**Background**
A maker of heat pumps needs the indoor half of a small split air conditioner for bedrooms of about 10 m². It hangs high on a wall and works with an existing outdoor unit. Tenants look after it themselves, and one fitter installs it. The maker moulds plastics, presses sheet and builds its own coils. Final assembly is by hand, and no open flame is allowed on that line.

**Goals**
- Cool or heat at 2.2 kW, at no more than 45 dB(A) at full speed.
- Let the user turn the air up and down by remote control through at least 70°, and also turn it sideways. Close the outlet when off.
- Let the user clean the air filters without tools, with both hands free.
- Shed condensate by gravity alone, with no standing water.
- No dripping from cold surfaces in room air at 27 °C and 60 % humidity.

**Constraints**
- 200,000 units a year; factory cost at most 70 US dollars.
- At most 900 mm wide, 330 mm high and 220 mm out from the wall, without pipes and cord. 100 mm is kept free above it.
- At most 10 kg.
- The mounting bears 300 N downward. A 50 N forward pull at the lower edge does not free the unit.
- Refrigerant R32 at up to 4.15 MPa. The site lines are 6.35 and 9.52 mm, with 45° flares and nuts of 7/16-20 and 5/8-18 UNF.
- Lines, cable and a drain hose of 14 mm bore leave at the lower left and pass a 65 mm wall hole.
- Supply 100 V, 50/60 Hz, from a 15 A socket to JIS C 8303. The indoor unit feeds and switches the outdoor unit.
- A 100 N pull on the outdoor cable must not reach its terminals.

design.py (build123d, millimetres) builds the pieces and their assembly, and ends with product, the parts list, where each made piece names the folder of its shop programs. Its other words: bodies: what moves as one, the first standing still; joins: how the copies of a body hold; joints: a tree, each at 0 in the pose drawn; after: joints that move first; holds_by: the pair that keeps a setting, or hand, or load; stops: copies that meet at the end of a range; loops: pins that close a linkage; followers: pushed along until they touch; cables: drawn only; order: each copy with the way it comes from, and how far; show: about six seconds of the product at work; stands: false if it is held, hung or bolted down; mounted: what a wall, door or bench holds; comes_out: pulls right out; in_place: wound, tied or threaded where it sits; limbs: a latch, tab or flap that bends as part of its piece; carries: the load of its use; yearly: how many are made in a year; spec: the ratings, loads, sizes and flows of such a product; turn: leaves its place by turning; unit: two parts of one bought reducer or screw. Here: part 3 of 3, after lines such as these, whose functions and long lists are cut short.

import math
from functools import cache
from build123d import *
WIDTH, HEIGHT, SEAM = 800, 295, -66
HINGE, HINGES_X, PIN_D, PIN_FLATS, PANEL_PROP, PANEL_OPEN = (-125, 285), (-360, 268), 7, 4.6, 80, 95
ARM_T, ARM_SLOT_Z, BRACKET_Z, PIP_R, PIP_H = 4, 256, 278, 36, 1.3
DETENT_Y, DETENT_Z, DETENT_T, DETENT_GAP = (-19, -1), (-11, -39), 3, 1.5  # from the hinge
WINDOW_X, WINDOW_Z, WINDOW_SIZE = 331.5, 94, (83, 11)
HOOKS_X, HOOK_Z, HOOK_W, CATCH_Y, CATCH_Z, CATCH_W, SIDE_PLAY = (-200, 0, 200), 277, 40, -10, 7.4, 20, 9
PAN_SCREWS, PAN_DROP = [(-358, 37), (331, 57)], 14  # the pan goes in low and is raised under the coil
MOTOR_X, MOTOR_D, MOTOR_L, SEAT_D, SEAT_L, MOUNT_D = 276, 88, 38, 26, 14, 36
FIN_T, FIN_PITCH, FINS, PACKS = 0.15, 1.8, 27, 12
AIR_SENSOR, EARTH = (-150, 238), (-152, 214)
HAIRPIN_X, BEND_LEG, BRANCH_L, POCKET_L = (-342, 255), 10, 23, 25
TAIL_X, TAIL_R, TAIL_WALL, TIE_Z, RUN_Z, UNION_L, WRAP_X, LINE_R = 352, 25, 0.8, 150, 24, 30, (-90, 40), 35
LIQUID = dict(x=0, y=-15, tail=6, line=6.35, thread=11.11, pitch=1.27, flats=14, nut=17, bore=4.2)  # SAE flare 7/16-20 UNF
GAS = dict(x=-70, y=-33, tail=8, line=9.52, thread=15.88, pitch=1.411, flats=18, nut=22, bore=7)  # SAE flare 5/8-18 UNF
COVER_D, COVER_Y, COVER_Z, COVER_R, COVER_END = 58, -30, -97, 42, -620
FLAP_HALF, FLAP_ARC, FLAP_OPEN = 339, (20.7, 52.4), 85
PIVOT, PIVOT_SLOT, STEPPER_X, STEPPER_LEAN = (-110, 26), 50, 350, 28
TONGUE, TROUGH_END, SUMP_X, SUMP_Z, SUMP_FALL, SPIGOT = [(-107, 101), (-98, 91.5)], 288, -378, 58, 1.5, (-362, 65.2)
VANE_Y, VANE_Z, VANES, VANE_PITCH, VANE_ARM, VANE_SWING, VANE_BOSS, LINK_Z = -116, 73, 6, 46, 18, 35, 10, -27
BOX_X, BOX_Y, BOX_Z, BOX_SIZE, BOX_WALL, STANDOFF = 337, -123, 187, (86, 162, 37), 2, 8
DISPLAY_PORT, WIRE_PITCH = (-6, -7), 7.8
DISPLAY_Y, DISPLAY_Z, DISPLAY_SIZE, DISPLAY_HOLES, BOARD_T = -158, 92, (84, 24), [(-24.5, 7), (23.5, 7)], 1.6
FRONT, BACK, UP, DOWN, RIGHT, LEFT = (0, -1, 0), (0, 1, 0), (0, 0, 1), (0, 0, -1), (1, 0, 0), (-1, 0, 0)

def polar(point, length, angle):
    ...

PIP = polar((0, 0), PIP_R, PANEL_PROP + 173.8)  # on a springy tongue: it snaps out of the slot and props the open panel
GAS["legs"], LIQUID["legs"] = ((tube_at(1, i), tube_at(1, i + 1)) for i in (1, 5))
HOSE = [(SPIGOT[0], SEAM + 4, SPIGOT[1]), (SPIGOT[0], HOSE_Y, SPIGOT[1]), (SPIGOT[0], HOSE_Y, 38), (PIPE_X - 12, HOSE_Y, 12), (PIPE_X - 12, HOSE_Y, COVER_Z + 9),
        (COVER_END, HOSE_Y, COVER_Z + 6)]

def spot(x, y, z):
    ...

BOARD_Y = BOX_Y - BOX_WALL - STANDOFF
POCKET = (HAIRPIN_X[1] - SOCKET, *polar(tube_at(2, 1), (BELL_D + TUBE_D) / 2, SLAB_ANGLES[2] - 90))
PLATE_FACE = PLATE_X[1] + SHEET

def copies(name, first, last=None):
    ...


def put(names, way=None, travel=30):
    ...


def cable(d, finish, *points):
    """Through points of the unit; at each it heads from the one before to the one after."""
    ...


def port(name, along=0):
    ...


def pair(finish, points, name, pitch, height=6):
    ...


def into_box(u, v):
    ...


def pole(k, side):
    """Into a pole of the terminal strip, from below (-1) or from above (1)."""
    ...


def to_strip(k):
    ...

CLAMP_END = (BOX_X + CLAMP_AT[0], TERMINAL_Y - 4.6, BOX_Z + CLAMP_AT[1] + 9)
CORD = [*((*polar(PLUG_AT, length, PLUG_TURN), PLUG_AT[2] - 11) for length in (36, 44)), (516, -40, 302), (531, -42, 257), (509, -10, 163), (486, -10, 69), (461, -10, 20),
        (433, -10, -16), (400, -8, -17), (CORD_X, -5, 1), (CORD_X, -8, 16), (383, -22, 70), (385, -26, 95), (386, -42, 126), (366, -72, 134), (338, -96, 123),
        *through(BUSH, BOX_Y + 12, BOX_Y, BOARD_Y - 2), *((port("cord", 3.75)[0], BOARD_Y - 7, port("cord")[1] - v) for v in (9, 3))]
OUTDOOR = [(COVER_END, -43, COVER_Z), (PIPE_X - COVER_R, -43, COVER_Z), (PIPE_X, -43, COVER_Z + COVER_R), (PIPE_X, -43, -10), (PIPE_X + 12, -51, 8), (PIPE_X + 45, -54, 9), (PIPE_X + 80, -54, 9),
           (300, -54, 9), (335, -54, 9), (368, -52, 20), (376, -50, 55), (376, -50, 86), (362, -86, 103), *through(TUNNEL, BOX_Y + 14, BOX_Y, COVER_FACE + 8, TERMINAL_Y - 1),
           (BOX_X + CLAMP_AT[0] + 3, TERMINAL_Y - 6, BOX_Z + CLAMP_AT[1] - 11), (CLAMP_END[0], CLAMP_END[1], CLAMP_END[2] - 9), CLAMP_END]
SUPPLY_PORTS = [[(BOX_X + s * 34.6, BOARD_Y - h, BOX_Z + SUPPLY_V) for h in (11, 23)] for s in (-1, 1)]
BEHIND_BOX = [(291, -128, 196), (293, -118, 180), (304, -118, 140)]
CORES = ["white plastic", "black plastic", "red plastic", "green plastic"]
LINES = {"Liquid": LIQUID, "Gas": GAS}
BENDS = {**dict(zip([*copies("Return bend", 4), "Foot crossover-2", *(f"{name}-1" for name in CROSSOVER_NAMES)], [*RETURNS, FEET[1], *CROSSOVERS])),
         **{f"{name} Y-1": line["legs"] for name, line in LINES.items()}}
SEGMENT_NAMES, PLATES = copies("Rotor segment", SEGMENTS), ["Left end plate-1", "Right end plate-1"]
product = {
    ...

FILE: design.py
    "limbs": [{"name": f"detent {k}", "of": f"Hinge arm-{k}", "box": [[-ARM_T / 2 - PIP_H - 0.5, DETENT_Y[0] - 0.5, DETENT_Z[1] - 0.5], [ARM_T / 2, DETENT_Y[1] + 0.5, DETENT_Z[0]]],
               "at": spot(x - (ARM_T - DETENT_T) / 2, HINGE[0] + PIP[0], HINGE[1] + DETENT_Z[0]), "axis": FRONT, "range": [0, 2.4]} for k, x in enumerate(HINGES_X, 1)],
    "followers": [{"joint": f"detent {k}", "between": [f"detent {k}", "Front frame-1"], "toward": -1} for k in (1, 2)],

    "cables": [
        cable(8, "#dcc39a plastic", *CORD),  # two cores of 2 mm2
        cable(9.2, "light grey plastic", *OUTDOOR),  # three cores of 2 mm2 to the outdoor unit, and the earth
        *[cable(3, colour, CLAMP_END, *pole(k, -1)) for k, colour in enumerate(CORES)],
        *[cable(3, colour, *((port("outdoor", WIRE_PITCH * k)[0], BOARD_Y - h, port("outdoor")[1]) for h in (BOARD_T, 17)), *((BOX_X + 23 + 3 * k, BOARD_Y - 19, z) for z in (155, 186)), *to_strip(k))
          for k, colour in enumerate(CORES[:3])],
        cable(3, CORES[3], *((PLATE_FACE + 2.15, EARTH[0], EARTH[1] - h) for h in (10, 22)), (270, -153, 192), *BEHIND_BOX, *into_box(0, 0), *to_strip(3)),
        *pair("white plastic", SUPPLY_PORTS[0], "mains", 7.92, 20), *pair("red plastic", SUPPLY_PORTS[1], "12 V", 2.5),
        *pair("red plastic", [(MOTOR_X + MOTOR_L - 0.8, -60, 168), (322, -60, 171), (331, -85, 160), (324, -117, 133), *into_box(3, 2)], "fan", 2.5),
        *pair("blue plastic", [(STEPPER_X + 10, -98.5, 47.5), (STEPPER_X + 7, -96, 62), (345, -102, 96), (318, -114, 104), *into_box(2, -3)], "flap", 10),
        *pair("yellow plastic", [(POCKET[0] + POCKET_L - 0.8, *POCKET[1:]), (292, *POCKET[1:]), (300, -90, 192), (302, -117, 160), *into_box(-1, 3.5)], "coil", 2),
        *pair("white plastic", [(PLATE_FACE + 2.2, *AIR_SENSOR), (262, *AIR_SENSOR), (285, -140, 222), *BEHIND_BOX, *into_box(-3.5, 0)], "air", 2),
        *pair("white plastic", [*((WINDOW_X + DISPLAY_PORT[0] + 1, DISPLAY_Y + h, DISPLAY_Z + DISPLAY_PORT[1]) for h in (5, 15)), (312, -118, 100), *into_box(-2, -3)], "display", 2),
    ],
    "order": [
        {"group": "coil", "steps": [
            put(copies("Fin pack", 3 * PACKS)), put(PLATES[0], LEFT, 5), put(PLATES[1], RIGHT), put(copies("Hairpin", 12), LEFT, 600),
            put(list(BENDS), RIGHT), put(["Liquid tail-1", "Gas tail-1"], RIGHT), put(["Liquid union-1", "Gas union-1"], LEFT),
            put("Sensor pocket-1", RIGHT), put("Coil sensor-1", RIGHT), put("Sensor grommet-1", RIGHT), put("Air sensor-1", RIGHT),
            put("Earth terminal-1", RIGHT), put("Earth screw-1", RIGHT), put("Earth washer-1", LEFT, 10), put("Earth nut-1", LEFT, 10),
            *[{"put": [f"{name} sleeve-1"], "in_place": "opened"} for name in LINES]]},
        {"group": "drive end", "steps": [put("Hub-1"), put("Drive disc-1", LEFT)]},
        {"group": "idle end", "steps": [put("Stub shaft-1"), put("End disc-1", RIGHT)]},
        {"group": "motor", "steps": [put(["Fan motor-1", "Fan motor shaft-1"]), put("Rubber mount-2", LEFT, 45), put("Rubber mount-3", RIGHT)]},
        {"group": "fan", "steps": [
            put("@drive end"), *[put(name, LEFT) for name in SEGMENT_NAMES], put("@idle end", LEFT),
            put("@motor", RIGHT), put("Set screw-1", FRONT), put("Bearing-1", LEFT), put("Rubber mount-1", LEFT)]},

        {"group": "outlet", "steps": [
            put("Drain pan-1"), put("Pan liner-1", UP), put("Sump pad-1", DOWN), put(copies("Vane", 2 * VANES), DOWN), put(copies("Vane link", 2), DOWN),
            put("Flap-1", (0, *polar((0, 0), 1, -PIVOT_SLOT)), 60), put("Pivot pin-1", LEFT),
            put(["Flap motor-1", "Flap motor shaft-1"], RIGHT), put(copies("Small screw", 11, 12), RIGHT)]},
        {"group": "frame", "steps": [put("Front frame-1"), put(copies("Magnet", 2), FRONT), put("Display board-1", BACK), put(copies("Small screw", 13, 14), BACK)]},
        {"group": "panel", "steps": [put("Front panel-1"), put(copies("Hinge arm", 2), BACK), put("Trim strip-1", FRONT), put("Lamp window-1", BACK), put(copies("Magnet", 3, 4), BACK)]},
        *[{"group": f"filter {k}", "steps": [put(f"Filter frame-{k}"), put(f"Filter mesh-{k}", (0, -1, 1))]} for k in (1, 2)],
        {"group": "board", "steps": [put("Control board-1"), put(["Power relay-1", "Fuse-1"], FRONT)]},
        {"group": "box", "steps": [
            put("Control box-1"), put(["Cord bush-1", "Lead grommet-1"], BACK, 15), put("@board", FRONT, 50), put("Power supply-1", FRONT, 50), put(copies("Small screw", 8), FRONT)]},
        put("Chassis-1"), put("Back pad-1", FRONT, 130), put("Scroll liner-1", BACK, 70), put(copies("Catch", 2), BACK, 40),
        put("@fan", FRONT, 120), put(["Bearing cap-1", "Motor cover-1"], FRONT, 60), put("Drip tray-1", FRONT, 130), put(copies("Screw", 6), FRONT),
        put("@coil", FRONT, 200), put(copies("Screw", 9, 10), FRONT), {"put": ["Pipe tie-1"], "in_place": "tied"},
        {"put": ["@outlet"], "path": [[0, 0, -PAN_DROP], [0, -130, 0]]}, put(copies("Screw", 7, 8), FRONT), put(copies("Small screw", 15, 16), UP),
        put("@box", FRONT), put(copies("Screw", 11, 13), FRONT), put("Box cover-1", FRONT), put(copies("Small screw", 9, 10), FRONT),
        put("Terminal strip-1", FRONT), put(copies("Strip screw", 2), FRONT),
        put("@frame", FRONT, 200), put(copies("Screw", 14, 15), FRONT, 70), put("@filter 1", FRONT, 180), put("@filter 2", FRONT, 180),
        put("Cable clamp-1", FRONT), put(copies("Small screw", 17, 18), FRONT), put("Terminal lid-1", FRONT), put("Small screw-19", FRONT),
        {"put": ["@panel"], "turn": {"at": spot(0, *HINGE), "axis": LEFT, "angle": PANEL_OPEN}, "path": [[0, -70, -1]]},
        put("Drain hose-1", BACK, 70), {"put": ["Hose clip-1"], "in_place": "opened"}, {"put": ["Hose sleeve-1"], "in_place": "opened"},
        # On site the unit hangs on the plate's hooks with its bottom propped out while the lines are joined, and is then pushed home.
        *[{"put": [f"{name} line-1", f"{name} line sleeve-1", f"{name} flare nut-1"], "path": [[-13, 0, 0], [0, 60, 0]]} for name in ("Gas", "Liquid")],
        *[{"put": [name], "in_place": "wound"} for name in ("Joint wrap-1", "Pipe cover-1")],
        {"put": ["Wall plate-1"], "turn": {"at": spot(0, 0, HOOK_Z), "axis": RIGHT, "angle": 5}, "path": [[0, 0.9, 0], [0, 0, -9], [0, 30, 0]]},
        put("Plug-1", DOWN),
    ],
    "show": [{"light": True, "seconds": 0.5}, {"move": {"flap": 65}, "seconds": 1.5}, {"move": {"fan": 1080, "vane 1": 25, "vane 7": -25}, "seconds": 2, "steady": True},
             {"move": {"panel": PANEL_PROP}, "seconds": 1.2}, {"move": {"filter 1": 110}, "seconds": 0.8}],
    "carries": [{"on": ["Chassis-1"], "newtons": 300}],
    "spec": {
        "grams": 8300, "volts": 100, "watts": 30,
        "flows": [{"of": "refrigerant R32", "bar": 41.5, "bore": 4, "in": spot(LIQUID["x"] + 3, LIQUID["y"], RUN_Z), "out": spot(GAS["x"] + 3, GAS["y"], RUN_Z)},
                  {"of": "water", "bar": 0, "bore": 10, "in": spot(SPIGOT[0], SEAM + 1, SPIGOT[1]), "out": spot(COVER_END + 5, *HOSE[-1][1:])}],
        "work": [{"drive": "flap", "by": "motor", "out": "flap", "travel": FLAP_OPEN, "newtons": 10, "rated": 60}],
    },
    "stands": False,

    "mounted": ["Wall plate-1", "Plug-1"],
}
